# Radio-controlled mist car

**Who it is for**
- Children from six up, playing indoors. They want a car that leaves a white trail; parents want no heat and no oil.

**What it is**
- A toy sports coupe, about 1:24, that blows cool water mist out behind it.

**What it must do**
- Obey our 2.4 GHz handset at 20 m in the open: forward, reverse, left, right, mist.
- Run straight when the stick is let go. A child can correct a car that pulls to one side, without tools.
- Reach 5 km/h, and turn round in a hallway 0.8 m wide.
- Give mist for 5 minutes per filling of tap water, visible in a dim room. Spilt water must not reach the electrics.
- Play for 15 minutes per charge, at 3.7 V and no more than 3.5 W on average.
- Run on hard floors and short carpet, with lint about, and cross 3 mm door strips.
- Survive a hand leaning on the middle of the roof with 100 N.

**Limits**
- Carton inside: 210 x 90 x 75 mm. Car: 250 g at most, dry.
- The battery is charged outside the car with our USB lead, which ends in a keyed two-pin wire connector of 2.5 mm pitch; each half is 12 x 6 x 7.5 mm.
- Toy safety to EN 71-1 and IEC 62115: the battery is reached only with a tool, and no loose fastener is left over.

**Business**
- 200,000 a year.
- Factory cost 6.50 USD at most, without the handset.
- The maker is a plastic toy moulder with hand assembly. Its moulds take at most four side slides. Seasonal staff build the cars, so it must not be possible to swap the plugs.

The designer's answer:

## What the scale and the carton leave

At 1:24 a coupe 4.46 m long and 1.92 m wide becomes 186 x 80 mm, which the carton takes. I set 30 mm tyres, 14 mm wide, on a 64 mm track and a 110 mm wheelbase.

The hand on the roof is the governing load. At mid-wheelbase it puts 50 N on each axle and 25 N on each wheel. The other hard limit is 3.5 W, which drive, mist, lamps and radio share.

## Mist from a watt and a half

Boiling water is out twice over: the mist must be cool, and evaporating 50 mL an hour takes 0.014 g/s x 2,600 J/g = 36 W. A pump and spray nozzle would add a third motor with its own driver, and would wet the floor. I take a bought 16 mm perforated piezo disc: 1.5 W, 50 mL an hour, no pump or fan. It sits in a silicone ring, 3.5 mm thick when free and squeezed to 2.8 mm, and a spring presses a fibre wick against it.

The tank could lie in the chassis, but the wick would then lift water some 35 mm and the child would fill it through the body. I put it in the roof with the filler on top. Its water room is 12 mm wide, 46 mm long and about 16 mm high, near 7.6 mL once baffles, neck and rounded end are taken off. The floor falls 6 degrees toward the wick. Five minutes need 4.2 mL.

The plug needs a vent. A 1 mm hole holds back 4 x 0.072 / (0.001 x 9,810) = 29 mm of water by surface tension, and upside down the tank has 19 mm. Held nose down it has about 40 mm when full, and may drip.

The price of a roof tank is water above the electrics. Most of what is spilt beside it falls past the tray's edge into two gutters moulded on the glazing. These empty behind the gearbox, through holes in the tail's shelf. What they miss may reach the electrics, and must be kept off them before release; the model still lacks any guard that does this. Its shape has to be worked out from where the stray water falls: it must cover the receiver's plugs, the motors' terminals, the switch and the hatch in the battery bay's roof, yet let the leads through, and where these loop over the plugs they leave only about 3 mm under the light board. A rear LED, 11 mm under the nozzle, lights the plume.

## Nine to one inside the wheel's height

A 130-size motor idles at 13,000 rpm and runs at about 80 percent of that under load. With 9:1 the axle turns at 1,155 rpm, so 1,155 x 94 mm is 1.8 m/s, or 6.5 km/h. One stage would need an 81-tooth wheel, which at module 0.5 is 40 mm across, larger than the tyre. Two stages, 9:27 and 10:30, keep every wheel under 16 mm.

The motor lies across the car, so plain spur gears do. From rear boss to pinion end it takes 37 mm, and the gearbox between the hubs is 46 wide. The motor's 0.7 mN m becomes 0.7 x 9 x 0.81 = 5.1 mN m at the axle, or 0.34 N at the tyres, a sixth of the car's weight. Stalled, it gives 18 mN m. The gears are moulded, with acetal running on nylon at each mesh. There is no differential, which saves parts and costs some turning circle.

## Steering that finds straight by itself

A servo would steer in proportion, but it brings a sensor, a board and more gears, and the cost aim rules it out. I use a second motor of the same type with the same pinion. It swings a toothed sector at 9:38 until a shoulder lands on the box's wall. The sector's peg, 4.5 mm out, pushes a tie rod 3.5 mm each way. On 7.5 mm arms that gives 25 degrees.

A hairpin spring brings the rod back. Its rate is about 36.4 N mm/rad. Preloaded by 18 degrees and acting 22 mm out, it gives 0.52 N at centre and 0.78 N at lock. I estimate linkage drag at 0.33 N and 0.45 N. At a quarter duty the motor holds lock with 2.66 mN m / 2.83 mm = 0.94 N. Both margins are thin: a stiffer spring would beat the motor, and a softer one would lose to friction.

The spring's legs also pinch a peg on a trim dial in the belly. Turning it 15 degrees either way shifts the wheels by about 5, with five notches in all. Its finger lever ends 0.2 mm above the skid, which itself clears the floor by 3.5 mm.

## Where the hand's 100 N goes

The bonnet has two ribs that stand on a beam between the kingpins, so the front share goes almost straight into the knuckles. Each acetal stub axle sees 25 N x 7.15 mm on a 4.2 mm section, at most 25 MPa.

At the rear, about 42 N comes down on two towers behind the axle, so each tower has two gussets. The axle lies in open saddles, and the wheels push it up against the gearbox cover. The cover's screws therefore carry the load, 28 N on the worst. Over 6.6 mm of thread that is 0.6 MPa of shear in the boss. The 2 mm axle sees 25 N x 9.65 mm / 0.785 mm³ = 307 MPa, so it is headed from boron steel and hardened. A hand on the filler cap, 29 mm ahead of the rear axle, puts 37 N on each rear wheel: the axle then sees 452 MPa, the worst screw 41 N and the towers 62 N. Even at class 8.8 such steel yields only at 640 MPa.

## Mouldings, colour and slides

At 200,000 a year every rigid plastic piece and the tyres are injection moulded. Shell, tank and chassis are ABS, mostly 1.2 to 1.5 mm thick. The shell uses all four slides: tail, both flanks and grille. Its roof and bonnet shape come from the cavity. Colour comes from the pellets; only two small roof trims are coated. Hubs are polypropylene with stretched-on TPE tyres. Left and right hubs, knuckles and trims are the same piece.

## Cell, plugs and leads

The pack is a protected 14500 cell, 500 mAh and 18 g. An 18650 weighs about 45 g and would add 27 g and a larger bay for run time that nobody asked for. The pack lies across the car behind a belly door with one captive screw. The price is a screwdriver at every charge.

The receiver board sits over the bay. Its five sockets differ in series or number of ways, so no two leads can be exchanged, though a smaller plug may enter a larger socket of its series. That series has one plug each of 2, 3 and 4 ways, so a larger one is then left without a socket, which shows before the shell goes on. Each motor has its own resettable fuse, and a third covers mist and lamps. The aerial is 31 mm of wire, a quarter wave at 2.4 GHz.

## Building and opening it

All level shafts lie in one plane, where the covers meet the chassis. Axle, gears and motor drop in from above, and one cover with three screws closes them. The steering goes in the same way; its cover also holds the kingpins, dial, spring and switch. Wheels are pressed or snapped on from the sides. The tank is welded, filled with its atomiser and screwed into the shell. The shell's leads have slack, so it can lie beside the chassis while its two plugs go in; then four screws from below join the two. With the tank out of the shell, the nozzle's hood unsnaps, and two screws behind it then free the nozzle, disc and wick.

## Check against the brief

- Carton: met, 186 x 80 x 66 mm with the filler strap.
- Mass: met by estimate. My working figure is 180 g; adding up the pieces gives nearer 207 g.
- Speed: met by calculation, 6.5 km/h on hard floor, or 5.9 at the motor's full 0.7 mN m, against 5; carpet to be tested.
- Hallway: 0.65 m by geometry with 23 degrees left after all play. The solid axle will push it wider; to be tested.
- Straight running: to be tested. Only 0.19 N is left over drag at centre, and 0.16 N over the spring at lock.
- Trim without tools: about 5 degrees each way; the lever is sunk in a 7.6 mm recess, so whether a child's fingertip can turn it is to be tested.
- Mist: 7 minutes take 5.8 mL, and the controller then stops it. The filler's neck traps air in about 1 of the 7.6 mL, so one filling just covers that; output and visibility to be tested.
- Spills: not met yet; gutters and drains are there, but catch only most of the water; to be tested.
- Play time: met by calculation, 0.5 Ah / 0.87 A = 34 minutes straight ahead, and still about 23 if the steering motor draws its 0.45 A throughout.
- Power: 3.2 W straight with mist, 3.6 W while a lock is held, if the disc takes 1.3 W; at its rated 1.5 W, 3.4 and 3.8 W. Each steering stroke also takes a short burst, so the average in play is to be tested, and the mist's duty cut if it passes 3.5 W.
- Door strips: clearance not shown yet. The belly has 3.5 mm at the lowest point and about 3.2 with bearing play; moulding tolerances must be added up, and the skid raised if they take the last 0.2. Climbing one from rest is to be tested.
- Lint: no seals are drawn, only gaps of about 0.2 mm at the hubs; whether it winds round the axles is to be tested.
- Roof load: axle, stubs and screws hold by calculation; the shell's pillars, the rear towers and the tank's top are to be tested.
- Radio range and toy standards: to be tested.
- Battery access: met, the door's screw needs a driver and stays in the door.
- Disc voltage: open. It peaks at 80 V, and IEC 62115 allows over 24 V inside only without risk of a harmful shock, even from a broken toy; this must be worked out, and the drive limited if it fails.
- Charging lead: met; the pack carries the mating half.
- Slides: met, four on the shell.
- Plugs: met, no two can be exchanged; but a smaller one may enter a larger socket, and a larger one is then left over. Whether one still gets pushed into a wrong socket by mistake is to be tested.
- Cost: not costed. The shared motor and pinion, the lack of a pump, servo and differential, and the unpainted shell serve it.

design.py (build123d, millimetres) builds the pieces and their assembly, and ends with product, the parts list, where each made piece names the folder of its shop programs. Its other words: bodies: what moves as one, the first standing still; joins: how the copies of a body hold; joints: a tree, each at 0 in the pose drawn; stops: copies that meet at the end of a range; loops: pins that close a linkage; couples: gears, screws, belts and cables; rolls: how it runs on the floor; springs: their two ends; cables: drawn only; order: each copy with the way it comes from, and how far; show: about six seconds of the product at work; along: threaded on before the wire is fixed; limbs: a latch, tab or flap that bends as part of its piece; yearly: how many are made in a year; spec: the ratings, loads, sizes and flows of such a product; turn: leaves its place by turning; drives: what moves each axis; tools: tool points with their payload; tolerances: datums, sizes and fits that matter, by piece. Part 1 of 3:

FILE: design.py
"""Radio-controlled mist car: a moulded coupe shell on a rear-driven chassis, with a water tank and a piezo atomiser in its roof."""

import math
from functools import cache

from build123d import *


# x runs to the right, y forward, z up; the origin lies on the ground under the rear axle.

# Mouldings
WALL = 1.5
THIN = 1.2
DRAFT = 0.6  # degrees
LEAD_IN = 0.3
PLAY = 0.2  # on the diameter of a moulded running fit
FINE_PLAY = 0.12  # of the small bearings that keep gears in mesh and the wheels straight

# Tapping screws 2.3, and 2.0 at the nozzle
BOSS_D = 5
PILOT_D = 1.8
SCREW_HOLE = 2.5
SMALL_PILOT_D = 1.6
SMALL_HOLE = 2.2

# Wheels
TYRE_D = 30
TYRE_W = 14
TRACK = 64
WHEELBASE = 110
AXLE_Z = TYRE_D / 2  # every shaft lies in this plane, where the covers meet the chassis
RIM_D = 24.2
RIM_LIP_D = 25.6
RIM_LIP_W = 1
RIM_KEY = (2, 0.5)  # width and height of two ribs that drive the tyre
TYRE_GRIP = 0.6
TREAD_DEPTH = 0.4
TREAD_GROOVES = (-3, 0, 3)
TREAD_BLOCKS = 36
SPOKES = 5
SPOKE_RIB = 4  # how deep it stands behind a spoke
AXLE_D = 2
AXLE_L = 73  # the hubs bottom on its ends
AXLE_FLOAT = 0.2  # at each hub
KNURL_BORE = 1.95  # in the rear hubs; the knurls at the axle's ends stand to 2.1 and are drawn plain
GEAR_SEAT = (2.3, 5.5)  # the axle gear's own knurl is upset higher: diameter, length
AXLE_GEAR_BORE = 2.22  # passes freely over the hub's knurl
AXLE_COLLAR = (3.2, 0.8)  # the gear is pressed home against it

# Shell. Each row is a ring of control points round the right half, from the tail to the nose; the rings rise from sill to roof.
BODY_NET = [
    [(0, -31.5, 4), (14, -31.5, 4), (26, -26.5, 4), (37, -18, 4), (41.5, -12, 4), (41, 6, 4), (40, 26, 4), (38.5, 55, 4), (39.5, 84, 4), (40.5, 110, 4), (40, 133, 4), (32, 149, 4), (14, 154, 4), (0, 156, 4)],
    [(0, -31, 16), (14, -31, 16), (26, -26, 16), (36.5, -17.5, 16), (41, -11.5, 16), (40.5, 6, 16), (39.5, 26, 16), (38, 55, 16), (39, 84, 16), (40, 110, 16), (39.5, 132, 14), (31.5, 148, 13), (14, 153, 13), (0, 155, 13)],
    [(0, -30.5, 26), (14, -30, 26), (26, -25, 26), (36, -17, 27), (40.5, -11, 28), (40, 6, 29), (39, 26, 30), (37.5, 55, 29), (38.5, 84, 29), (39.5, 110, 32), (39, 131, 27), (31, 146, 21), (14, 152, 20), (0, 154, 20)],
    [(0, -30, 30), (14, -28.5, 30), (25, -22.5, 30), (34, -15.5, 31), (38.5, -9, 31), (39.5, 7, 35), (38.5, 26, 36), (37, 55, 35), (38, 84, 35), (39, 110, 39), (38, 129, 34), (29, 143, 26), (13, 149, 24), (0, 151, 24)],
    [(0, -28.5, 35), (13, -26.5, 35), (22, -19, 35), (31, -12.5, 35.5), (34.5, -6.5, 36), (34.5, 7, 39), (34.5, 26, 38), (34.5, 55, 37), (34.5, 84, 38), (34, 110, 40.5), (32, 126, 36), (24, 137, 29), (12, 142, 27), (0, 143, 27)],
    [(0, -28, 39), (12, -25.5, 39), (19, -17, 39), (26, -8, 38.5), (29, -1, 39), (29, 9, 41), (29, 26, 40), (28, 55, 38), (28, 82, 38), (26, 104, 36.5), (24, 117, 34), (18, 123, 32), (9, 127, 32), (0, 128, 32)],
    [(0, -20, 41), (8, -18, 41), (14, -12, 40), (19, -4, 40), (21, 3, 40), (21, 12, 41), (21, 26, 41), (21, 55, 40), (20, 76, 40), (19, 92, 39), (16, 100, 38), (12, 104, 38), (6, 106, 38), (0, 106, 38)],
    [(0, -6, 42), (4, -5, 42), (7, -2, 42), (10, 2, 42), (11, 7, 42), (12, 14, 42), (12, 26, 42), (12, 45, 42), (12, 55, 42), (11, 62, 42), (9, 66, 42), (7, 68, 42), (3, 69, 42), (0, 69, 42)],
]
CABIN_NET = [
    [(0, -24, 29), (10, -23, 29), (15, -20, 29), (26, -11, 29), (30.5, -7, 29), (32, 2, 29), (33, 14, 29), (34, 32, 29), (34, 56, 29), (34, 84, 29), (29, 104, 29), (13, 113, 29), (0, 114, 29)],
    [(0, -23.5, 37), (10, -22.5, 37), (15, -19.5, 37), (25.5, -10.5, 37), (30, -6.5, 37), (31.5, 2, 39), (32.5, 14, 40), (33.5, 32, 40), (33, 56, 38), (32.5, 82, 37), (27, 100, 36), (12, 108, 36), (0, 109, 36)],
    [(0, -23, 41), (10, -22, 41), (15, -19, 41), (25, -10, 41), (29.5, -6, 41), (31, 2.5, 43.5), (32, 14, 45), (33, 32, 44), (32, 56, 42), (31.5, 79, 40), (25, 95, 40), (11, 102, 40), (0, 103, 40)],
    [(0, -16, 44), (9, -15, 44), (14, -13, 44), (22, -6, 44.5), (26, -2, 45), (28.5, 6, 47.5), (31, 17, 49), (32, 33, 49), (30.5, 54, 48), (29.5, 73, 46), (23, 86, 46), (10, 92, 46.5), (0, 93, 46.5)],
    [(0, 2, 52), (8, 2, 52), (13, 3, 52), (19, 7, 51.5), (23, 12, 52), (26, 17, 53), (29, 25, 55), (30, 36, 56.5), (28.5, 50, 56), (26.5, 64, 53), (20, 73, 53.5), (9, 77, 54), (0, 78, 54)],
    [(0, 18, 58), (6, 18, 58), (10, 18.5, 58), (15, 20, 57.8), (18, 22, 57.3), (20, 25, 57.3), (21, 29, 57.6), (21, 36, 58), (20, 45, 58), (18, 53, 57.5), (13, 58, 58), (7, 60, 58.5), (0, 60, 58.5)],
    [(0, 25, 58.8), (2, 25, 58.8), (3, 25.5, 58.8), (4, 26, 58.8), (5, 26.5, 58.8), (5.5, 27.5, 58.8), (6, 28.5, 58.8), (6, 30, 58.8), (5.5, 31.5, 58.8), (5, 33, 58.8), (3.5, 34, 58.8), (2, 34.5, 58.8), (0, 34.5, 58.8)],
]
WING_RING = 2
WING_FLARE = [(0, -2), (1, -5.5), (1.5, -7), (4, -5.5), (4, -6.5), (3, 0), (4.5, 0), (1, 0)]  # how far the buttress's edge stands out of that ring
SILL_Z = 7
HEM = [(-45, 11), (0, 14.6), (0, SILL_Z), (170, SILL_Z)]  # the shell's lower edge, y and z
REAR_ARCH_R = 16.5
FRONT_ARCH_R = 19.5
SIDE_X = 25  # the side cores reach in to here
RECESS = 0.6
RELIEF = 0.8
# Tail, right half, x and z
PLATE = (17.6, 4.6, 22.5)  # number plate: width, height, level
STRIPE = [(0, 26.4), (8, 26.4), (15, 26.3), (21, 26.2), (24, 26), (25.8, 24.6), (26.5, 22.5), (26.9, 19.5)]
STRIPE_W = 2.2
CORNER_PAD = [(14.6, 10), (17, 17.2), (26.2, 20.4), (29.8, 21.2), (30.2, 10)]
BUMPER_RECESS = [(14.9, 25.8), (24.4, 25.6), (26.4, 19.6), (17.4, 16.6), (12.7, 17.6)]
BUMPER_SLOT = [(15.1, 25.4), (24.1, 25.2), (24.7, 23), (14.5, 23)]  # the deeper top of that recess
SLOT_BACK = [(13.4, -28), (25.8, -22.9)]  # its back wall, x and y
LAMP = [(20, 34.6), (31.2, 35.6), (32.9, 35), (33.3, 28), (33.9, 21), (34.2, 10), (31, 10), (30.3, 24), (25.3, 29.6)]
VENT = [(15.4, 37.2), (21.4, 35.2), (30.2, 36.2), (30.2, 39), (16.4, 38.5)]  # air outlet under the buttress
VENT_BACK = [(14, -22.5), (32, -4.5)]  # its back wall, x and y
BLADE = [(31, -22.6, 10), (30.7, -22.5, 17), (30, -22.6, 23.5), (28.2, -23, 27), (25, -23.7, 29.6), (19.5, -24.8, 32.6), (15.6, -25.7, 34.8), (14.3, -25.9, 37.2), (15.4, -25.3, 39.1), (18, -23.4, 39.5), (24, -18.4, 39.5), (28, -13.6, 39.7), (30.6, -7.5, 40.3)]  # crest of the rib round the lamp and along the buttress
BLADE_W = 2.4
LENS_Z = 34.1
LENS_BOSS = (6.9, -30.3)  # diameter, face
LENS_ROOT = (-28.2, 18)  # where it blends into the tail: y, and the tail's slope
LED_D = 4.8
LED_SEAT_Y = -25.3
# Windows, right half: in plan, and the side window in y and z
REAR_WINDOW = [(16, -16.8), (22.7, -7), (23.6, 24), (11, 24), (11, 14), (16, 14)]
WINDSCREEN = [(4, 71.4), (12, 70.2), (19.5, 67.5), (25, 86), (22, 92), (17, 97), (10.5, 100.2), (3.5, 101.4)]
SIDE_WINDOW = [(24, 46.5), (29, 50.5), (35, 52.3), (43, 52.8), (51, 52.4), (58, 51.2), (65, 49), (72, 45.8), (80, 41.5), (54, 41.8), (40, 43.5)]
GLASS = (0.25, 1.7, 2.9)  # depths under the skin of the panes, and of the glazing's top and underside
GLASS_FOOT = 38
# A gutter hangs from each rear pane and reaches under the tray's edge; it empties behind the gearbox. Right half, in plan
GUTTER = [(14, -14), (18.8, -14), (18.8, -10.8), (20.7, 16.7), (12.8, 16.7), (12.8, 26), (9, 26), (9, 12), (14, 12)]
TROUGH = [(15, -15), (17.7, -15), (17.7, -10.8), (19.5, 15.5), (11.6, 15.5), (11.6, 25), (10, 25), (10, 13), (15, 13)]
GUTTER_Z = (33.3, 34.4, 36)  # its underside, floor and lip
# Flanks (y, z), nose (x, z) and bonnet (x, y), right half
DOOR_LINE = [(83, 34.5), (85, 24), (81, 17), (56, 17.5), (37, 25), (29, 35.5)]
SILL_SCOOP = [(21, 9.5), (84, 9.5), (80, 14), (54, 14.5), (33, 22.5), (22, 27)]
DOOR_HANDLE = [(40, 30), (49, 29.5), (48, 31.5), (39, 32)]
KIDNEY = [(1.2, 15), (11, 15), (14, 19.5), (1.2, 19.5)]
INTAKE = [(16.5, 9.5), (28, 9.5), (28, 17), (19.5, 14.5)]
CHIN = [(-14, 9.5), (14, 9.5), (12, 12.5), (-12, 12.5)]
HEADLAMP = [(16, 147.5), (27, 143), (33.5, 131), (27, 136), (18, 143)]
BONNET_VENT = [(0, 135), (13, 123), (17, 111), (9, 121), (0, 127), (-9, 121), (-17, 111), (-13, 123)]
# Where the shell is screwed to the chassis: x, y, level of the joint, top of the pilot hole
SHELL_SCREWS = [(14, -21, 26, 35.5), (-14, -21, 26, 35.5), (19, 136, 18, 26), (-19, 136, 18, 26)]
BONNET_RIB = (19, 102, 130)  # x, rear, front: a pair that bears on the beam between the kingpins
ROOF_SCREW = (0, 56, 50)  # holds the glazing and the light board
GLASS_PEG = (25.8, 12, 42)

# Mist module
TRAY_Z = 37.7  # it stands on this level in the shell
TRAY_GAP = 0.15
SEAM_Y = -20.3  # between hood and tank
HOOD_Y = -27.6
HOOD_R = 30  # the face's curve in plan
HOOD_W = 32.8
HOOD_LEVELS = (38.95, 51.2, 57.3)  # foot, shoulder, crown
HOOD_ROUND = 2.6
TANK_WIDTHS = (17, 19.3)  # half widths at the seam and at the front
TANK_FRONT_Y = 15
TANK_TOP = 59
TANK_DRAFT = 0.9
RIDGE = (8.4, SEAM_Y, 57)  # where the flat crown meets a sloping cheek
CROWN_RISE = 0.056
CHEEK_FALL = (0.66, 0.08)  # outward, and rearward
FILLER_Y = 29
FILLER_PLATFORM_R = 11.2
FILLER_D = 5
FILLER_NECK = 4.2
FUNNEL = (10, 1.6)  # a dish under the cap that leads drops into the filler: diameter, depth
PIPE_D = 4.2  # the ribbed pipe along the crown
PIPE_END_Y = 6.5
FIN_PITCH = 4
ANCHOR = (10.5, 3.2, 5.2)  # the strap's peg: y, diameter, staked head
TRIM_SIZE = (10, 22, 1)
TRIM_AT = (13.5, -4.5)
TRIM_PEGS = (-3, 7)
CATCH_WINDOW = (11.3, 13.7, -19, -17)  # in each cheek, for the hood's catch: inner, outer, rear, front
CATCH_BARB = 0.75
CAP_D = 18.5
CAP_H = 3.9
STRAP_W = 5.2
STRAP_T = 0.9
STRAP = [(12.8, 59.6), (14.6, 61), (16.4, 63.9), (19.6, 65.2), (23, 64.6), (25.6, 62.2)]  # y, z
NOZZLE_Z = 45
NOZZLE_D = 9.8
MOUTH_D = 7.3
# Inside the module
DISC = (16, 0.6)  # stock atomiser disc, 16 mm
RING = (20, 12, 3.5)  # its silicone ring: outside, bore, thickness when free
RING_SQUEEZE = 0.7
SEAT_Y = -14.2
FLANGE_Y = SEAT_Y - RING[2] + RING_SQUEEZE
DISC_Y = (SEAT_Y + FLANGE_Y) / 2
FLANGE_T = 2.4
NOZZLE_SCREW_X = 12.4
NOZZLE_BOSS_L = 6.4
WATER_HALF = 6
WATER_REAR_Y = -11.5
WATER_FLOOR_Z = 39.3  # at the rear
WATER_SLOPE = 6  # degrees, down toward the wick
WICK = (6, 11)
WICK_SPRING = {"wire": 0.3, "outer": 4.5, "free_length": 11, "fitted_length": 7}
TANK_SCREW = (11.5, 9)
PLUG_BORE = 3
PLUG_SQUEEZE = 0.125  # of the filler plug's 1.1 wall
PLUG_BEAD = 5.6
DISC_LEAD_X = 5.2
FINE_LEAD_D = 0.7
LEAD_CLIP_Y = (-2, 2)  # two fingers under the tray

# Chassis
FLOOR_Z = 4.5
DECK_Z = FLOOR_Z + WALL
GEARBOX = (23, -10.2, 31.2)  # half width, rear, front
STEERING_BOX = (16.7, 107.6)  # half width, front
FLOOR_PLAN = [(GEARBOX[0], GEARBOX[1]), (GEARBOX[0], 19), (36.4, 19), (36.4, 87.5), (STEERING_BOX[0], 87.5), (STEERING_BOX[0], 132.5), (35.4, 132.5), (32.8, 140), (27.4, 145.8), (19, 149.8), (9, 152), (0, 152.8)]
SHELF_Z = AXLE_Z - WALL - 0.1
SHELF_PLAN = [(22.4, -9.5), (22.4, -23.5), (14, -27.8), (0, -29)]
TOWER_D = 8
RIB = 1.5
SKID_Z = FLOOR_Z - 1  # the floor is thicker under the steering, and shields the trim dial
DRAINS = [(-6, -5), (-19, 26)]  # in the drive motor's compartment
SHELF_DRAIN = (14.8, -13.5)  # under each gutter's end
COVER_TOP = AXLE_Z + 10.4
STEERING_TOP = AXLE_Z + 11.5
BEAM_TOP = COVER_TOP + 4.5  # of the beam between the kingpins
COVER_SEAT_Z = AXLE_Z + 2.2  # under the heads of the covers' screws
GEARBOX_SCREWS = [(-17.5, -4.7), (4.8, -4.7), (17.2, 27.4)]  # two hold the cover down on the axle
BAY = (-31, 30, 34.7, 59.5, 22)  # inside: left, right, rear, front, ceiling
BAY_WALL = 1.3
CELL_ROOM = (55.2, 17)  # its share for any protected 14500 pack; the rest takes the leads and plugs
FOAM = (24, 10, 2)  # over the pack
END_FOAM = (12, 10, 4)  # presses it against its stop
CELL_WEDGES = (-19, 11)  # on the door: they nudge it against the rear wall
DOOR_LEDGE = 0.9
DOOR_TABS = (-17, 15)
DOOR_SCREW = (20, 65.5, 8)
CAPTIVE = {"d": 2.5, "pitch": 0.45, "length": 8, "thread": 3, "waist": 1.8, "head": (4.5, 1.8)}  # the door's screw
CAPTIVE_HOLE = 2.1  # the thread is run through it once, and can't drop back
INSERT = (3.5, 4)
INSERT_TOP = DOOR_SCREW[2] + CAPTIVE["thread"] + 0.2 + INSERT[1]  # the undone thread lies free between door and insert
CELL = (14.6, 52)
CELL_AT = (BAY[0] + CELL_ROOM[0] - CELL[1] - 0.1, BAY[2] + 0.2 + CELL[0] / 2, DECK_Z + CELL[0] / 2)
PLUG_SIZE = (12, 6, 7.5)  # each half of the two-pin plug, 2.5 mm pitch
PLUG_Y = BAY[3] - 0.45 - PLUG_SIZE[1] / 2
PLUG_GRIP = 0.04
BAY_OUTLET_X = -24
SWITCH_AT = (-24.5, 73.5)
SWITCH_Z = AXLE_Z + 1.8  # its base; the lever ends in a well, 0.3 above the belly
SWITCH = (12.7, 6.9, 8)
SWITCH_TRAVEL = 4
SWITCH_PIN_PITCH = 4.7

# Motors, to the FA-130 outline
MOTOR_D = 20.1
MOTOR_FLATS = 15.1
MOTOR_L = 25
MOTOR_BOSS = (6.1, 1.6)
MOTOR_REAR_BOSS = (10, 2.3)
MOTOR_PLAY = 0.15  # over and under the flats
MOTOR_SHAFT_D = 2
MOTOR_SHAFT_L = 9
MOTOR_TAB_X = 6.6
CAPACITOR_Y = 7.5  # it stands above the rear boss
MOTOR_RPM = 13000
MOTOR_TORQUE = (0.0007, 0.0025)  # N m running, and stalled at the 1.3 A that cell, bridge and fuse let through

# Gears
MODULE = 0.5
SHIFT = 0.45  # of the motors' pinions; their wheels have its opposite
AXLE_SHIFT = 0.3  # likewise in the last stage
ADDENDA = (0.95, 1.05)  # of pinions and wheels: a contact ratio of 1.39 or more, and 1.18 with all the bearings' play
TIP_CLEARANCE = 0.3
BACKLASH = 0.1  # comes off the wheels
PINION_TEETH = 9
COMPOUND_TEETH = (27, 10)
AXLE_GEAR_TEETH = 30
SECTOR_TEETH = (38, 12)  # of the whole wheel, and of those that it keeps
GEAR_W = 3
PINION_W = 5
PINION_GAP = 2.2  # from the motor's face, when the shaft bottoms in the bore
PINION_BORE = MOTOR_SHAFT_D - 0.07  # pressed on the plain shaft
PINION_BORE_BAND = (-0.03, 0.035)  # it grips at both limits
PINION_END = 0.8  # closes the bore
AXLE_GEAR_HUB = 2  # on each side
COMPOUND_Y = MODULE * (COMPOUND_TEETH[1] + AXLE_GEAR_TEETH) / 2
DRIVE_MOTOR_AT = (9, COMPOUND_Y + MODULE * (PINION_TEETH + COMPOUND_TEETH[0]) / 2)
COMPOUND_X = DRIVE_MOTOR_AT[0] + 2.9
GEAR_PIN = (2, 12, DRIVE_MOTOR_AT[0] + 1)  # diameter, length, inner end
AXLE_GEAR_X = COMPOUND_X + GEAR_W + 1
DRIVE_RATIO = COMPOUND_TEETH[0] / PINION_TEETH * AXLE_GEAR_TEETH / COMPOUND_TEETH[1]
STEER_RATIO = SECTOR_TEETH[0] / PINION_TEETH
STAGE_EFFICIENCY = 0.9

# Steering
STEER_MOTOR_Y = 90
SECTOR_X = -MODULE * (PINION_TEETH + SECTOR_TEETH[0]) / 2
SECTOR_Y = STEER_MOTOR_Y + 3
SECTOR_ARM = 4.5
SECTOR_HUB_D = 4.8
CRANK_WEB = (5, 7.4)  # from the teeth's rear face: it swings out through the gap in the box's side
CRANK_PIN_D = 2.4
JOURNAL_D = 2.5
PEG_D = 2.2
KINGPIN_X = 21.5
KINGPIN_SPAN = 13  # between a knuckle's shoulders
KINGPIN_L = 3.7  # each journal; the lower one alone holds the knuckle upright within 0.7, and the cover's funnel catches 1
KINGPIN_FUNNEL = 0.6
KINGPIN_FLOAT = 0.15  # at each shoulder
STEERING_ARM = 7.5
ROD_Y = WHEELBASE - STEERING_ARM
ROD_SECTION = (3, 2.2)
ROD_TRAVEL = 3.5
LOCK = math.degrees(math.atan(ROD_TRAVEL / STEERING_ARM))
SECTOR_SWING = math.degrees(math.asin(ROD_TRAVEL / SECTOR_ARM))
SECTOR_STOP = (3.57, 6.3, 7.8)  # a shoulder's face, which lies on the box's left wall at lock: its distance from the axis, and its ends along the wall
BUFFER = (17.6, 13.6)  # meets a front tyre that is forced 5 degrees past the lock: x, and y from the kingpin
STUB_D = 4.2
STUB_SLOT = (1.2, 7.5)  # its width, and its root from the kingpin
STUB_BARB = 0.45
HUB_BEARING = 10.5
DIAL_Y = 111.5
DIAL_D = 10
DIAL_THROW = 1.6
DIAL_SWING = 15
DIAL_CLICKS = 5
DIAL_TOP = 13.4  # the cover bears on it, and a pin of the cover journals it
CLICK_R = 8.4  # to the bottom of a notch
CLICK_DEPTH = 0.45
PAWL = (9.1, 10.3, 9.5)  # its faces from the dial's middle, and its length; its root lies in line with its nose
PAWL_Z = (0.4, 3.4)  # its lower and upper edge over the floor
PAWL_PRELOAD = 0.12  # it is drawn so far into its notch
PAWL_ROOT = 8.3
PAWL_LIFT = 4.4  # degrees
SPRING_Y = 124.5
SPRING_Z = 8.5
SPRING_WIRE = 0.8
SPRING_R = 4.5
SPRING_TURNS = 3.5
SPRING_PITCH = 0.85
# At the tie rod the spring gives 0.52 N at centre and 0.78 N at lock. The linkage and the idle motor drag with 0.33 and 0.45 N; the motor's rated push is 0.59 and 0.94 N.
SPRING_PRELOAD = 18  # degrees; the free legs stay 1.3 apart at the rod's peg, whose gable spreads them
SPRING_LEG = SPRING_Y - ROD_Y + 2
SPRING_PEG = 2 * SPRING_R - SPRING_WIRE
SPRING_BOW = 0.05  # the preload bows each leg in by so much at the dial's peg, which is that much slimmer: the legs pinch both pegs
SPRING_POST = (SPRING_PEG - 0.35, 17.5)  # diameter, top
GABLE_Z = (12.9, 16.7)
STEERING_SCREWS = [(13.4, 123.5), (-13.4, 123.5), (-15.8, SWITCH_AT[1])]  # two hold the cover down on the kingpins

# Boards
BOARD_T = 1.2
BOARD_CORNER = 2
RECEIVER = (52, 30)
RECEIVER_AT = (0, 46.5, 30.2)
RECEIVER_PEGS = [(-23, -10.5), (23, -10.5)]
RECEIVER_PEG_HOLE = 2.2
PH = {"end": 1.95, "width": 4.5, "height": 6, "pitch": 2, "pin": 0.5, "hole": 0.75, "mated": 8}  # JST PH
XH = {"end": 2.45, "width": 5.75, "height": 7, "pitch": 2.5, "pin": 0.64, "hole": 1, "mated": 9.8}  # JST XH
ZH = {"end": 1.5, "width": 3.5, "height": 4.5, "pitch": 1.5, "pin": 0.5, "hole": 0.73, "mated": 5.6}  # JST ZH
# Middle, series and ways. No two are alike, and no other plug enters the mist's socket; the motors use their first two ways
SOCKETS = {"power": (-20, XH, 2), "drive": (-11, PH, 3), "steer": (-0.8, PH, 4), "lights": (11, ZH, 4), "mist": (20, PH, 2)}
SOCKET_Y = 11.5  # the row of pins on the board
SOCKET_SHIFT = -0.55  # a housing's middle from its pins
AERIAL_AT = (-23.5, -2)
LIGHT_BOARD = (28, 12)
LIGHT_PEG_X = 7
LIGHT_PEG_HOLE = 1.7
LIGHT_PADS = [(-1.5, 4.2), (1.5, 4.2)]
WIRE_HOLE = 0.7


# Shapes that many pieces use

def both(points):
    """A right half's outline with its mirror image."""
    return [*points, *((-x, y) for x, y in reversed(points) if x)]


def flipped(points):
    return [(-x, y) for x, y in reversed(points)]


def level(z, way=1, x=0, y=0):
    return Plane((x, y, z), (1, 0, 0), (0, 0, math.copysign(1, way)))


def across(y):
    """The upright plane at y, with x to the right and z up; it faces rearward."""
    return Plane.XZ.offset(-y)


def outline(points, r=0, grow=0):
    with BuildSketch() as sketch:
        add(Face(Wire.make_polygon(points if Face(Wire.make_polygon(points)).normal_at().Z > 0 else points[::-1])))
        if grow:
            offset(amount=grow, kind=Kind.INTERSECTION)
        if r:
            fillet(sketch.vertices(), r)
    return sketch.sketch


def prism(sketch, plane, depth, draft=0):
    with BuildPart() as solid:
        with BuildSketch(plane):
            add(sketch)
        extrude(amount=depth, taper=draft)
    return solid.part


def hanging(sketch, top, bottom, draft=DRAFT):
    """A plan drawn down from one level to another, narrowing as it goes."""
    return prism(sketch.mirror(Plane.XZ), level(top, -1), top - bottom, draft)


def block(x0, x1, y0, y1, z0, z1, r=0, draft=DRAFT):
    """A rib or pocket that narrows from z0 to z1."""
    with BuildPart() as solid:
        with BuildSketch(level(z0, z1 - z0, (x0 + x1) / 2, (y0 + y1) / 2)):
            RectangleRounded(abs(x1 - x0), abs(y1 - y0), r) if r else Rectangle(abs(x1 - x0), abs(y1 - y0))
        extrude(amount=abs(z1 - z0), taper=draft)
    return solid.part


def cone(d, plane, length, draft=DRAFT):
    """A round boss, d across at its tip, that widens toward the plane."""
    return Solid.make_cone(d / 2 + length * math.tan(math.radians(draft)), d / 2, length, plane) if draft else Solid.make_cylinder(d / 2, length, plane)


def post(x, y, d, root, tip, draft=DRAFT):
    return cone(d, level(root, tip - root, x, y), abs(tip - root), draft)


def bore(x, y, d, mouth, end, lead_in=LEAD_IN):
    """A cored hole with a lead-in at its mouth."""
    plane = level(mouth, end - mouth, x, y)
    return Solid.make_cylinder(d / 2, abs(end - mouth), plane).fuse(Solid.make_cone(d / 2 + lead_in, d / 2, lead_in, plane))


def pilot(x, y, mouth, end):
    """A tapping screw's hole, with draft."""
    r, depth = PILOT_D / 2 + 0.04, abs(end - mouth)
    return level(mouth, end - mouth, x, y) * turned([(0, 0), (r + LEAD_IN, 0), (r, LEAD_IN), (r - depth * math.tan(math.radians(DRAFT)), depth), (0, depth)])


def saddle(d, start, way, length):
    """A level bearing, half in the chassis and half in a cover, with lead-ins at the split."""
    r = d / 2
    with BuildPart() as seat:
        with BuildSketch(Plane(start, Vector(0, 0, 1).cross(Vector(way)), way)):
            Circle(r)
            add(outline(both([(r - 0.2, -0.5), (r + LEAD_IN, 0), (r - 0.2, 0.5)])))
        extrude(amount=length)
    return seat.part


def pair(shape):
    return [shape, shape.mirror(Plane.YZ)]


def teeth(count, shift, kept=None):
    """A spur gear's outline with a tooth on +x, or a sector of it with a gap there."""
    pitch_r, angle = MODULE * count / 2, math.radians(20)
    (own, mate), thinned = (ADDENDA, 0) if shift > 0 else (ADDENDA[::-1], BACKLASH)
    base, tip, root = pitch_r * math.cos(angle), pitch_r + MODULE * (own + shift), pitch_r - MODULE * (mate + TIP_CLEARANCE - shift)
    involute = lambda r: math.tan(a := math.acos(min(base / r, 1))) - a
    half = lambda r: (MODULE * (math.pi / 2 + 2 * shift * math.tan(angle)) - thinned) / (2 * pitch_r) + involute(pitch_r) - involute(r)
    at = lambda r, a: (r * math.cos(a), r * math.sin(a))
    foot, step = max(base, root), 2 * math.pi / count
    flank = (foot, 0.6 * foot + 0.4 * tip, tip)
    middles = [(k - (kept - 1) / 2) * step for k in range(kept)] if kept else [k * step for k in range(count)]
    with BuildSketch() as gear:
        with BuildLine():
            for a in middles:
                for side in (-1, 1):
                    ThreePointArc(*(at(r, a + side * half(r)) for r in flank))
                    if root < foot:
                        Line(at(root, a + side * half(foot)), at(foot, a + side * half(foot)))
                Line(at(tip, a - half(tip)), at(tip, a + half(tip)))
                if not kept or a != middles[-1]:
                    Line(at(root, a + half(foot)), at(root, a + step - half(foot)))
            if kept:
                Polyline(at(root, middles[-1] + half(foot)), (0, 0), at(root, middles[0] - half(foot)))
        make_face()
    return gear.sketch


def turned(points):
    """A section (r, z) revolved about z."""
    with BuildPart() as solid:
        with BuildSketch(Plane.XZ):
            add(outline(points))
        revolve(axis=Axis.Z)
    return solid.part


# Sculpted surfaces

def rings_of(net):
    return [[Vector(p) for p in half[::-1]] + [Vector(-p[0], p[1], p[2]) for p in half[1:-1]] for half in net]


def sunk(rings, depth):
    """The control rings of a surface that lies so deep under theirs."""
    out = []
    for k, ring in enumerate(rings):
        near, row = rings[max(k - 1, 0):k + 2], []
        for j, p in enumerate(ring):
            along = (ring[(j + 1) % len(ring)] - p).normalized() + (p - ring[j - 1]).normalized()
            inward = along.cross(sum(((b[j] - a[j]).normalized() for a, b in zip(near, near[1:])), Vector()))
            inward = Vector(inward.X, inward.Y, 0) if k == 0 else Vector(0, 0, -1) if k == len(rings) - 1 else inward
            row.append(p + inward.normalized() * depth)
        out.append(row)
    return out


def hull(rings, steps=4):
    """A fair solid lofted inside its control rings."""
    rows = [[a * 2 - b for a, b in zip(*rings[:2])], *rings, [b * 2 - a for a, b in zip(*rings[-2:])]]
    sections = []
    for i in range((len(rings) - 1) * steps + 1):
        k = min(i // steps, len(rings) - 2)
        t = i / steps - k
        weights = ((1 - t) ** 3, 3 * t**3 - 6 * t**2 + 4, -3 * t**3 + 3 * t**2 + 3 * t + 1, t**3)
        poles = [sum((p * (w / 6) for p, w in zip(column, weights)), Vector()) for column in zip(*rows[k:k + 4])]
        sections.append(Wire([Edge.make_bspline(poles[-1:] + poles[:-1], range(len(poles) + 1), 3, periodic=True)]))
    return Solid.make_loft(sections)


@cache
def body(depth=0):
    return hull(sunk(rings_of(BODY_NET), depth))


@cache
def cabin(depth=0):
    return hull(sunk(rings_of(CABIN_NET), depth))


def winged_cabin():
    net = [list(half) for half in CABIN_NET]
    for j, (dx, dy) in enumerate(WING_FLARE):
        x, y, z = net[WING_RING][j]
        net[WING_RING][j] = (x + dx, y + dy, z)
    return hull(rings_of(net))


def tail_y(x, z):
    return min(p.Y for p, _ in body().faces().sort_by(SortBy.AREA)[-1].find_intersection_points(Axis((x, -60, z), (0, 1, 0))))


def bead(crest, width, depth, flare, count):
    """A rounded rib on the tail, with flanks that draw rearward."""
    path, r = Edge.make_spline([Vector(p) for p in crest]), width / 2
    sections = []
    for k in range(count + 1):
        top, way = path @ (k / count), path % (k / count)
        side = Vector(way.Z, 0, -way.X).normalized()
        at = lambda u, v: top + side * u + Vector(0, v, 0)
        foot = r + flare * depth
        poles = [at(-foot, depth), at(-r - 0.1, 1.2 * r), at(-r, 0), at(0, -0.05), at(r, 0), at(r + 0.1, 1.2 * r), at(foot, depth)]
        sections.append(Wire([Edge.make_bspline(poles, [0, 0, 0, 0, 1, 2, 3, 4, 4, 4, 4], 3), Edge.make_line(poles[-1], poles[0])]))
    return Solid.make_loft(sections)


def pad(sketch, r):
    """A raised panel on the tail, with rounded edges."""
    with BuildPart() as panel:
        add(prism(sketch, across(-18), 20))
        add(Pos(0, -RELIEF, 0) * body(), mode=Mode.INTERSECT)
        fillet(panel.faces().filter_by(GeomType.BSPLINE).sort_by(SortBy.AREA)[-1].edges(), r)
    return panel.part


# Shell and glazing

def module_plan(grow=0, hood=True):
    """The mist module's outline on its tray."""
    rear, front = TANK_WIDTHS
    r = FILLER_PLATFORM_R + grow
    with BuildSketch() as plan:
        add(outline(both([(rear + grow, HOOD_Y - 5), (rear + grow, SEAM_Y), (front + grow, TANK_FRONT_Y + grow), (r, TANK_FRONT_Y + grow), (r, FILLER_Y)])))
        with Locations((0, FILLER_Y)):
            Circle(r)
        if hood:
            with Locations((0, HOOD_Y + HOOD_R)):
                add(outline([(-40, -40), (40, -40), (40, 0), (-40, 0)]) - Face(Wire.make_circle(HOOD_R + grow)), mode=Mode.SUBTRACT)
    return plan.sketch


def over_hem():
    return prism(outline([*HEM, (HEM[-1][0], 80), (HEM[0][0], 80)]), Plane.YZ.offset(-70), 140)


def arch(y, r, depth=20):
    with BuildSketch() as opening:
        with Locations((y, AXLE_Z)):
            Circle(r)
            Rectangle(2 * r, AXLE_Z, align=(Align.CENTER, Align.MAX))
    return prism(opening.sketch, Plane.YZ.offset(SIDE_X), depth)


def door_line():
    with BuildSketch() as groove:
        with BuildLine():
            FilletPolyline(*DOOR_LINE, radius=6)
            offset(amount=0.4)
        make_face()
    return groove.sketch


def vent_plan(grow, back=VENT_BACK):
    (x0, y0), (x1, y1) = back
    return outline([(x0, y0 + grow), (x1, y1 + grow), (x1, -35), (x0, -35)])


def lens_blend():
    """The hollow curve at the root of the lamp's boss."""
    y, slope = LENS_ROOT
    with BuildPart() as blend:
        with BuildSketch(Plane.XZ):
            with BuildLine():
                Polyline((5.3, -0.4), (5.3, -0.9), (0, -0.9), (0, 1), (3.4, 1))
                ThreePointArc((3.4, 1), (4.1, 0.1), (5.3, -0.4))
            make_face()
        revolve(axis=Axis.Z)
    return Pos(0, y, LENS_Z) * Rot(90 - slope, 0, 0) * blend.part


@cache
def shell_skin():
    """The shell's outside, as one solid with its openings sunk into it."""
    stripe = [(x, tail_y(x, z) - RELIEF, z) for x, z in flipped(STRIPE[1:]) + STRIPE]
    tray_draft = (TANK_TOP + 1 - TRAY_Z) * math.tan(math.radians(DRAFT))
    with BuildPart() as recesses:
        for points in (LAMP, BUMPER_RECESS):
            add(pair(prism(outline(points, 0.4), across(-3), 35)))
        for sketch in (door_line(), outline(SILL_SCOOP, 1), outline(DOOR_HANDLE, 0.6)):
            add(pair(prism(sketch, Plane.YZ.offset(33), 10)))
        add(pair(prism(outline(HEADLAMP, 0.6), level(21), 20)))
        add(prism(outline(BONNET_VENT, 0.6), level(24), 14))
        add(body(RECESS), mode=Mode.SUBTRACT)
    with BuildPart() as skin:
        add(body())
        add(recesses.part, mode=Mode.SUBTRACT)
        add(pair(prism(outline(BUMPER_SLOT, 0.4), across(-20), 15) & prism(vent_plan(0, SLOT_BACK), level(20), 8)), mode=Mode.SUBTRACT)
        add(winged_cabin())
        add(pair(prism(outline(VENT, 0.5), across(0), 35, -DRAFT) & prism(vent_plan(0) - module_plan(THIN), level(30), 12)), mode=Mode.SUBTRACT)
        with BuildSketch(mode=Mode.PRIVATE) as plate:
            with Locations((0, PLATE[2])):
                RectangleRounded(*PLATE[:2], 0.8)
        add(pad(plate.sketch, 0.5))
        add(pair(pad(outline(CORNER_PAD, 1), 0.7)))
        add(bead([(x, y - 0.15, z) for x, y, z in stripe], STRIPE_W, 3.5, 0.4, 60))
        add(pair(bead(BLADE, BLADE_W, 6, 0.12, 44)))
        with BuildPart(mode=Mode.PRIVATE) as lens_boss:
            add(cone(LENS_BOSS[0], across(LENS_BOSS[1] + 4).shift_origin((0, LENS_BOSS[1] + 4, LENS_Z)), 4, 11))
            fillet(lens_boss.edges().sort_by(Axis.Y)[0], 0.6)
        add([lens_boss.part, lens_blend()])
        add(over_hem(), mode=Mode.INTERSECT)
        add(pair(arch(0, REAR_ARCH_R)) + pair(arch(WHEELBASE, FRONT_ARCH_R)), mode=Mode.SUBTRACT)
        add(hanging(module_plan(TRAY_GAP + tray_draft), TANK_TOP + 1, TRAY_Z), mode=Mode.SUBTRACT)
        add(pair(hanging(outline(REAR_WINDOW, 0.8), TANK_TOP + 1, TRAY_Z - 2)), mode=Mode.SUBTRACT)
        add(hanging(outline(both(WINDSCREEN), 4), TANK_TOP, 33), mode=Mode.SUBTRACT)
        add(pair(prism(outline(SIDE_WINDOW, 1), Plane.YZ.offset(SIDE_X), 15)), mode=Mode.SUBTRACT)
        with BuildSketch(across(160)):  # grille
            add([outline(points, 1) for points in (KIDNEY, flipped(KIDNEY), INTAKE, flipped(INTAKE), CHIN)])
        extrude(amount=19, mode=Mode.SUBTRACT)
        with BuildSketch(across(LED_SEAT_Y)):
            with Locations((0, LENS_Z)):
                Circle(LED_D / 2 + 0.02)
        extrude(amount=8, mode=Mode.SUBTRACT)
    return skin.part


@cache
def shell_room():
    """The hollow under the shell, round its tray and bosses"""
    under = TRAY_Z - WALL
    with BuildPart() as room:
        add(body(WALL))
        add(cabin(WALL))
        add(hanging(module_plan(TRAY_GAP + THIN + 0.3), TANK_TOP + 1, under), mode=Mode.SUBTRACT)
        add(pair(hanging(vent_plan(2), 46, VENT[1][1] - THIN)), mode=Mode.SUBTRACT)
        add(pair(hanging(vent_plan(THIN + 0.1, SLOT_BACK), 35, BUMPER_SLOT[-1][1] - THIN)), mode=Mode.SUBTRACT)
        with BuildSketch(across(LED_SEAT_Y)):  # the lamp's holder
            with Locations((0, LENS_Z)):
                Circle(LED_D / 2 + 1.1)
                Rectangle(LED_D + 2.2, 3, align=(Align.CENTER, Align.MIN))
        extrude(amount=5, mode=Mode.SUBTRACT)
        add(prism(outline(both([(3.3, LED_SEAT_Y), (3.3, -21.5), (10, -21.5), (10, -12)])), level(under - 1), WALL + 1))  # lets the disc's seat and the leads through
        add(pair(block(0.8, 0.8 + RIB, *LEAD_CLIP_Y, under + 0.5, under - 3.5)), mode=Mode.SUBTRACT)  # takes the pull off the disc's and the lamp's leads
        x, rear, front = BONNET_RIB
        add(pair(block(x - 0.7, x + 0.7, rear, front, 40, BEAM_TOP)), mode=Mode.SUBTRACT)
        for x, y, foot, top in SHELL_SCREWS:
            add(post(x, y, BOSS_D, top + 1.6 if y < 0 else top + 8, foot), mode=Mode.SUBTRACT)
            add(pilot(x, y, foot, top))
        x, y, foot = ROOF_SCREW
        add(post(x, y, BOSS_D, TANK_TOP, foot), mode=Mode.SUBTRACT)
        add(pilot(x, y, foot, foot + 6.5))
        x, y, foot = GLASS_PEG
        add(pair(post(x, y, JOURNAL_D, foot + 9, foot)), mode=Mode.SUBTRACT)
        add(pair(post(*TANK_SCREW, SCREW_HOLE, under - 1, TRAY_Z, 0)))
    return room.part


def make_shell():
    with BuildPart() as shell:
        add(shell_skin())
        add(shell_room(), mode=Mode.SUBTRACT)
    return shell.part


def glazing_opening():
    """Where the tray and the module pass through the canopy, in plan."""
    x, y = REAR_WINDOW[0]
    with BuildSketch() as opening:
        add(outline(both([(x + 3.3, -30), (x + 3.3, y + 5.5), (x + 1.85, y + 6), (TANK_WIDTHS[1] + 0.3, TANK_FRONT_Y + 0.6), (FILLER_PLATFORM_R + 0.5, TANK_FRONT_Y + 0.6), (FILLER_PLATFORM_R + 0.5, 23.4), (13.3, 23.4), (13.3, FILLER_Y)])))
    return opening.sketch


def glazing_plan():
    """What is left of the canopy in plan: it clears the tray and ends ahead of the vents."""
    (x0, y0), (x1, y1) = REAR_WINDOW[:2]
    with BuildSketch() as plan:
        add(outline(both([(x0, y0 - 0.8), (x1 + 1.2, y1 - 0.6), (25.6, y1 + 4), (40, y1 + 4), (40, 120)])))
        add(glazing_opening(), mode=Mode.SUBTRACT)
        with Locations((0, FILLER_Y)):
            Circle(13.3, mode=Mode.SUBTRACT)
    return plan.sketch


def gutter_blocks(top):
    """The room that the gutters take, up to a level"""
    return pair(prism(outline(GUTTER), level(GUTTER_Z[0]), top - GUTTER_Z[0], -DRAFT))


def gutters():
    """They catch what is spilt beside the tank or runs off the tray"""
    _, floor, lip = GUTTER_Z
    with BuildPart() as troughs:
        add(gutter_blocks(GLASS_FOOT))
        add(hanging(glazing_opening(), GLASS_FOOT, lip), mode=Mode.SUBTRACT)
        add(pair(hanging(outline(TROUGH), lip, floor)), mode=Mode.SUBTRACT)
    return troughs.part


def panes(shrink):
    return [outline(both(WINDSCREEN), 4 - shrink, -shrink), *(outline(points, 0.5, -shrink) for points in (REAR_WINDOW, flipped(REAR_WINDOW)))]


@cache
def glazing_top():
    """The glazing's outside, as a solid: a canopy under the roof, with panes that rise into the rear window and the windscreen."""
    x, y, foot = ROOF_SCREW
    with BuildPart() as raised:
        for pane in panes(0.45):
            add(prism(pane, level(36), 24))
        add(cabin(GLASS[0]), mode=Mode.INTERSECT)
    with BuildPart() as top:
        add(cabin(GLASS[1]))
        add(raised.part)
        add(prism(glazing_plan(), level(GLASS_FOOT), 22, DRAFT), mode=Mode.INTERSECT)
        add(post(x, y, BOSS_D + 0.3, TANK_TOP, foot), mode=Mode.SUBTRACT)
        add(pair(post(*GLASS_PEG[:2], JOURNAL_D + 0.4, 52, 36, 0)), mode=Mode.SUBTRACT)
        add(gutters())
    return top.part


@cache
def glazing_room():
    x, y, foot = ROOF_SCREW
    with BuildPart() as under_windscreen:
        add(prism(panes(0.45 + THIN)[0], level(36), 24))
        add(cabin(GLASS[0] + THIN), mode=Mode.INTERSECT)
    with BuildPart() as room:
        add(cabin(GLASS[2]))
        add(under_windscreen.part)
        add(gutter_blocks(TANK_TOP), mode=Mode.SUBTRACT)
        add(post(x, y, BOSS_D + 0.3 + 2 * THIN, TANK_TOP, foot - THIN), mode=Mode.SUBTRACT)
        add([post(x + dx, y, JOURNAL_D, TANK_TOP, foot - THIN) for dx in (-LIGHT_PEG_X, LIGHT_PEG_X)], mode=Mode.SUBTRACT)
        add([post(x + dx, y, 1.5, foot, foot - THIN - BOARD_T, 0) for dx in (-LIGHT_PEG_X, LIGHT_PEG_X)], mode=Mode.SUBTRACT)
        add(post(x, y, SCREW_HOLE, foot - 2, foot + 0.5, 0))
    return room.part


def make_glazing():
    with BuildPart() as glazing:
        add(glazing_top())
        add(glazing_room(), mode=Mode.SUBTRACT)
    return glazing.part


# Mist module

def crown(depth=0):
    plane = Plane(RIDGE, (1, 0, 0), (0, -CROWN_RISE, 1))
    return plane.offset(-depth)


def cheek(side, depth=0):
    fall, rise = CHEEK_FALL
    return Plane((side * RIDGE[0], *RIDGE[1:]), z_dir=(side * fall, -rise, 1)).offset(-depth)


def crown_z(y):
    return RIDGE[2] + CROWN_RISE * (y - SEAM_Y)


def cheek_z(x, y):
    return RIDGE[2] - CHEEK_FALL[0] * (x - RIDGE[0]) + CHEEK_FALL[1] * (y - SEAM_Y)


def water_floor():
    """The plane in which the tank's floor is welded on."""
    return Plane((0, WATER_REAR_Y, WATER_FLOOR_Z), (1, 0, 0), (0, -math.tan(math.radians(WATER_SLOPE)), 1))


def water_plan(grow, end=FILLER_Y, rear=WATER_REAR_Y):
    with BuildSketch() as plan:
        add(outline(both([(WATER_HALF + grow, rear - grow), (WATER_HALF + grow, end)])))
        with Locations((0, end)):
            Circle(WATER_HALF + grow)
    return plan.sketch


def tank_body(depth=0):
    """The tank's outside, or a surface so deep under it."""
    with BuildPart() as tank:
        add(prism(module_plan(-depth, hood=False), level(TRAY_Z), TANK_TOP - TRAY_Z - depth, TANK_DRAFT))
        for plane in (crown(depth), cheek(1, depth), cheek(-1, depth), across(SEAM_Y)):
            split(bisect_by=plane, keep=Keep.BOTTOM)
    return tank.part


def skirt_section(depth):
    """The tank's section at the seam, so deep under its skin, open below."""
    x = TANK_WIDTHS[0] - 0.2
    return outline(both([(x, TRAY_Z - 8), (x, cheek_z(x, SEAM_Y)), (RIDGE[0], RIDGE[2])]), grow=-depth)


def forward(y, x=0, z=0):
    return Plane((x, y, z), (-1, 0, 0), (0, 1, 0))


def rearward(y, x=0, z=0):
    return Plane((x, y, z), (1, 0, 0), (0, -1, 0))


def pipe(d, y, length):
    with BuildPart() as run:
        with BuildSketch(rearward(y, 0, crown_z(y) + 1.1)):
            Circle(d / 2)
            add(outline(both([(d / 2 + 0.06, -1.8), (d / 2, 0)])))
        extrude(amount=length, dir=(0, 1, CROWN_RISE))
    return run.part


def wick_baffles():
    """Where the wick's guide and the spring's seat begin."""
    tail = DISC_Y + DISC[1] / 2 + WICK[1]
    return tail - 3.2, tail + WICK_SPRING["fitted_length"] - 0.5


def tank_skirt():
    return prism(skirt_section(1), forward(SEAM_Y), SEAT_Y - SEAM_Y, DRAFT)


def tank_pins():
    """The nozzle screws' pilots, the wick's way and its spring's seat."""
    guide_y, seat_y = wick_baffles()
    return [
        *pair(cone(SMALL_PILOT_D, forward(FLANGE_Y, NOZZLE_SCREW_X, NOZZLE_Z), NOZZLE_BOSS_L + 0.6, 0)),
        cone(WICK[0] + PLAY, forward(SEAT_Y, 0, NOZZLE_Z), guide_y + 2 - SEAT_Y),
        cone(WICK_SPRING["outer"] + PLAY, forward(guide_y + 2, 0, NOZZLE_Z), seat_y - guide_y - 1.5),
    ]


def anchor_head():
    """The end of the strap's peg, as it is staked over the eye."""
    r = ANCHOR[2] / 2
    return level(TANK_TOP + THIN, 1, 0, ANCHOR[0]) * turned([(0, 0), (r, 0), (r, 0.5), (r - 0.7, 1.2), (0, 1.5)])


def funnel(depth=0):
    """The dish round the filler, or a cone so deep under it"""
    d, deep = FUNNEL
    return level(TANK_TOP - depth, 1, 0, FILLER_Y) * turned([(0, -deep), (FILLER_D / 2 + depth / 2, -deep), (d / 2 + depth, depth / 4), (d / 2 + depth, 1), (0, 1)])

def make_tank(staked=True):
    wall_y, (guide_y, seat_y) = SEAT_Y + THIN, wick_baffles()
    with BuildPart() as room:
        add(tank_body(THIN))
        add(block(-25, 25, wall_y, 45, TRAY_Z - 1, TANK_TOP), mode=Mode.INTERSECT)
        with BuildPart(mode=Mode.SUBTRACT):  # the water's own wall; at the rear it is one solid wall with the disc's seat
            add(hanging(water_plan(1.5, rear=SEAT_Y), TANK_TOP, TRAY_Z, TANK_DRAFT))
            add(prism(water_plan(0), level(TRAY_Z), TANK_TOP - TRAY_Z, TANK_DRAFT), mode=Mode.SUBTRACT)
            split(bisect_by=water_floor())
        for y, foot in ((guide_y, 40.9), (seat_y, 41.8)):
            add(block(-4.3, 4.3, y, y + 1.5, TANK_TOP, foot), mode=Mode.SUBTRACT)
        add(pair(post(*TANK_SCREW, BOSS_D, TANK_TOP, TRAY_Z)), mode=Mode.SUBTRACT)
        add(pair(block(NOZZLE_SCREW_X - 2.4, 25, SEAT_Y, FLANGE_Y + NOZZLE_BOSS_L + 0.1, TANK_TOP, NOZZLE_Z - 2.2)), mode=Mode.SUBTRACT)
        add([post(0, FILLER_Y, FILLER_D + 2 * THIN, TANK_TOP, TANK_TOP - FILLER_NECK), funnel(THIN)], mode=Mode.SUBTRACT)
    with BuildPart() as tank:
        add(tank_body())
        add(post(0, ANCHOR[0], ANCHOR[1] + 3, TANK_TOP - 1, TANK_TOP))
        spare = 0 if staked else anchor_head().volume / (math.pi * ANCHOR[1] ** 2 / 4)
        add(post(0, ANCHOR[0], ANCHOR[1], TANK_TOP - 1, TANK_TOP + THIN + spare, 0))
        if staked:
            add(anchor_head())
        add(pipe(PIPE_D, SEAM_Y + 1.2, PIPE_END_Y - SEAM_Y - 1.2))
        with BuildPart() as knob:
            add(post(0, SEAM_Y + 2.7, 5, crown_z(SEAM_Y) - 0.2, crown_z(SEAM_Y) + 3.8, 1.5))
            fillet(knob.edges().sort_by(Axis.Z)[-1], 2.3)
        for k in range(7):
            add(pipe(PIPE_D + 0.6, SEAM_Y + 6.1 + 3.1 * k, 1.2))
        for k in range(6):  # fins across the crown
            y = SEAM_Y + 2.5 + FIN_PITCH * k
            add(block(-RIDGE[0] + 1.4, RIDGE[0] - 1.4, y, y + 1.4, crown_z(y) - 0.5, crown_z(y) + 0.7, draft=8))
        add(room.part, mode=Mode.SUBTRACT)
        # The pocket behind the hood, with the disc's seat and two bosses
        add(tank_skirt(), mode=Mode.SUBTRACT)
        with BuildPart():
            add(cone(RING[0] + 2.4, rearward(wall_y, 0, NOZZLE_Z), wall_y - FLANGE_Y))
            split(bisect_by=Plane((0, wall_y - 0.1, NOZZLE_Z), z_dir=(0, -1, 0.015)))
        add(pair(cone(4.4, rearward(SEAT_Y, NOZZLE_SCREW_X, NOZZLE_Z), SEAT_Y - FLANGE_Y)))
        add(cone(RING[0] + 0.2, forward(FLANGE_Y, 0, NOZZLE_Z), SEAT_Y - FLANGE_Y), mode=Mode.SUBTRACT)
        add(Solid.make_cone(RING[0] / 2 + 0.4, RING[0] / 2, 0.4, forward(FLANGE_Y, 0, NOZZLE_Z)), mode=Mode.SUBTRACT)
        add(tank_pins(), mode=Mode.SUBTRACT)
        add([funnel(), post(0, FILLER_Y, FILLER_D, TANK_TOP, TANK_TOP - FILLER_NECK, 0)], mode=Mode.SUBTRACT)
        add(pair(block(*CATCH_WINDOW, RIDGE[2], HOOD_LEVELS[1], 0.3)), mode=Mode.SUBTRACT)
        x, y = TANK_SCREW
        add(pair(pilot(x, y, TRAY_Z, TRAY_Z + 16)), mode=Mode.SUBTRACT)
        for peg in TRIM_PEGS:  # slots for the trims' pegs
            at = trim_place(1) * Pos(0, peg, -0.6)
            add(pair(block(at.position.X - 1.7, at.position.X + 1.7, at.position.Y - 1.05, at.position.Y + 1.05, 49, TANK_TOP, 1, 0)), mode=Mode.SUBTRACT)
    return tank.part


def make_tank_floor():
    """Lies in the plane of its weld, with a raised panel that enters the tank"""
    end = WATER_REAR_Y + (FILLER_Y - WATER_REAR_Y) / math.cos(math.radians(WATER_SLOPE))
    with BuildPart() as floor:
        with BuildSketch():
            add(Pos(0, -WATER_REAR_Y) * water_plan(1.3, end))
            add(outline([(-10, -5), (10, -5), (10, -1.25), (-10, -1.25)]), mode=Mode.SUBTRACT)
        extrude(amount=-THIN)
        add(prism(Pos(0, -WATER_REAR_Y) * water_plan(-0.2, end), level(0), 0.5, 20))
    return floor.part


def trim_place(side):
    x, y = TRIM_AT
    face = cheek(side)
    skew = (TANK_WIDTHS[1] - TANK_WIDTHS[0]) / (TANK_FRONT_Y - SEAM_Y)  # along the tank's side
    along = Vector(side * skew, 1, CHEEK_FALL[1] - skew * CHEEK_FALL[0])
    return Plane((side * x, y, cheek_z(x, y)), along.cross(face.z_dir), face.z_dir).location


def make_roof_trim():
    width, length, thick = TRIM_SIZE
    with BuildPart() as trim:
        add(block(-width / 2, width / 2, -length / 2, length / 2, 0, thick, 0.8, 15))
        for y in (-FIN_PITCH, 0, FIN_PITCH):
            add(block(-width / 2 + 1.2, width / 2 - 1.2, y - 1, y + 1, thick, thick + 0.6, 0.8, 25))
        for y in TRIM_PEGS:
            add(post(0, y, 1.6, 0, -1.2, 3))
    return trim.part


def hood_body(depth):
    foot, shoulder, top = HOOD_LEVELS
    half = HOOD_W / 2 - depth
    with BuildPart() as hood:
        with BuildSketch(across(SEAM_Y)):
            with BuildLine():
                Polyline((-half, shoulder - depth / 2), (-half, foot - 3), (half, foot - 3), (half, shoulder - depth / 2))
                ThreePointArc((half, shoulder - depth / 2), (0, top - depth), (-half, shoulder - depth / 2))
            make_face()
        extrude(amount=SEAM_Y - HOOD_Y + 1, taper=1)
        add(post(0, HOOD_Y + HOOD_R, 2 * (HOOD_R - depth), 30, 60, 0), mode=Mode.INTERSECT)
        face = hood.faces().filter_by(lambda f: f.normal_at().Y < -0.7).sort_by(SortBy.AREA)[-1]
        fillet(face.edges().filter_by(lambda e: e.center().Z > foot), HOOD_ROUND - depth)
    return hood.part


def arched(width, foot):
    with BuildSketch() as panel:
        with Locations((0, NOZZLE_Z)):
            Circle(width / 2)
            Rectangle(width, NOZZLE_Z - foot, align=(Align.CENTER, Align.MAX))
    return panel.sketch


def catch_z(x):
    """The back of the hood's catch, which slides under the tank's cheek."""
    return cheek_z(x, SEAM_Y) - math.hypot(1, CHEEK_FALL[0]) - 0.05


def hood_catch():
    """The hood's roof springs down until the catch snaps into the cheek's window, through which a pin frees it again"""
    inner, outer, rear, front = CATCH_WINDOW
    barb, tip = rear + 0.1, front - 0.15
    arm = [(HOOD_Y, -1.6), (tip, -1.4), (tip, -0.1), (barb + 1, 0), (HOOD_Y, 0)]
    tooth = [(barb, -1), (tip, -1), (tip, -0.1), (barb + 0.3, CATCH_BARB), (barb, CATCH_BARB)]
    with BuildPart() as catch:
        for section, margin in ((arm, -0.6), (tooth, 0.25)):
            x = inner + margin
            with BuildSketch(Plane.YZ.offset(x)):
                add(outline([(y, catch_z(x) + z) for y, z in section]))
            extrude(amount=(outer - inner - 2 * margin) * math.hypot(1, CHEEK_FALL[0]), dir=(1, 0, -CHEEK_FALL[0]))
        with BuildPart(mode=Mode.SUBTRACT):  # its root ends inside the hood's rear wall
            add(block(0, HOOD_W, HOOD_Y - 1, SEAM_Y - 2, TRAY_Z, TANK_TOP, draft=0))
            add(hood_body(THIN / 2), mode=Mode.SUBTRACT)
    return catch.part


def make_hood():
    foot = HOOD_LEVELS[0]
    x = TANK_WIDTHS[0] - 1.3
    tongues = [[(x - THIN, z), (x, z), (x, z + 2.8), (x - THIN, z + 2.8)] for z in (39.6, 46.8)]
    with BuildPart() as hood:
        add(hood_body(0))
        add(hood_body(THIN), mode=Mode.SUBTRACT)
        with BuildSketch(across(SEAM_Y + 1)) as notch:  # the lower edge, which turns up round the nozzle's panel
            add([arched(NOZZLE_D + 0.3, foot - 1), outline(both([(HOOD_W, foot - 5), (HOOD_W, foot)]))])
            fillet(notch.vertices().filter_by(lambda v: abs(v.X) < NOZZLE_D and abs(v.Y - foot) < 0.01), 0.7)
        extrude(amount=11, mode=Mode.SUBTRACT)
        with BuildSketch(across(SEAM_Y + 1.4)):  # tongues that enter the tank's skirt
            add([outline(points) for tongue in tongues for points in (tongue, flipped(tongue))])
        extrude(amount=4)
        add(pair(hood_catch()))
    return hood.part


def nozzle_coring():
    """Hollows the panel under the mouth"""
    with BuildSketch() as pocket:
        add(outline(both([(MOUTH_D / 2, HOOD_LEVELS[0]), (MOUTH_D / 2, NOZZLE_Z - 1.5)])))
        with Locations((0, NOZZLE_Z)):
            Circle(MOUTH_D / 2 + 0.9, mode=Mode.SUBTRACT)
    return prism(pocket.sketch, across(FLANGE_Y), 7.5, DRAFT)


def lead_ways():
    """Grooves in the flange, on the ring's dry side, in which the ring grips the disc's leads"""
    return pair(block(DISC_LEAD_X - 0.5, DISC_LEAD_X + 0.5, FLANGE_Y - FINE_LEAD_D, FLANGE_Y, NOZZLE_Z - 11, NOZZLE_Z + 1, draft=0))


def flange_plan():
    """A disc that runs out into an ear for each screw"""
    r, ear = RING[0] / 2 + 0.4, 2.3
    turn = math.acos((r - ear) / NOZZLE_SCREW_X)
    c, s = math.cos(turn), math.sin(turn)
    with BuildSketch() as plan:
        add(outline(both([(r * c, -r * s), (NOZZLE_SCREW_X + ear * c, -ear * s), (NOZZLE_SCREW_X + ear * c, ear * s), (r * c, r * s)])))
        Circle(r)
        with Locations((NOZZLE_SCREW_X, 0), (-NOZZLE_SCREW_X, 0)):
            Circle(ear)
            Circle(SMALL_HOLE / 2, mode=Mode.SUBTRACT)
    return plan.sketch


def make_nozzle():
    """The arched panel with the mouth, the sill under the hood, and the flange that squeezes the disc's ring."""
    back = FLANGE_Y - FLANGE_T
    with BuildPart() as nozzle:
        with BuildPart():
            add(prism(outline(both([(TANK_WIDTHS[0] - 1.4, TRAY_Z + 0.03), (TANK_WIDTHS[0] - 1.4, HOOD_LEVELS[0] - 0.03)])), across(back), back - HOOD_Y + 1, DRAFT))
            add(post(0, HOOD_Y + HOOD_R, 2 * HOOD_R, 30, 60, 0), mode=Mode.INTERSECT)
        with BuildPart():
            add(prism(arched(NOZZLE_D + 0.2, TRAY_Z + 0.5), across(back), back - HOOD_Y - 0.45, DRAFT))
        add(cone(NOZZLE_D - 0.3, rearward(HOOD_Y + 1, 0, NOZZLE_Z), 1, 4))
        add(prism(flange_plan(), rearward(FLANGE_Y, 0, NOZZLE_Z), FLANGE_T))
        r, deep = MOUTH_D / 2, FLANGE_Y - HOOD_Y
        add(forward(HOOD_Y, 0, NOZZLE_Z) * turned([(0, 0), (r + 0.25, 0), (r, 0.25), (r - 0.1, 3), (r - 0.45, 3.3), (r - 0.65, deep), (0, deep)]), mode=Mode.SUBTRACT)
        add([nozzle_coring(), *lead_ways()], mode=Mode.SUBTRACT)
    return nozzle.part
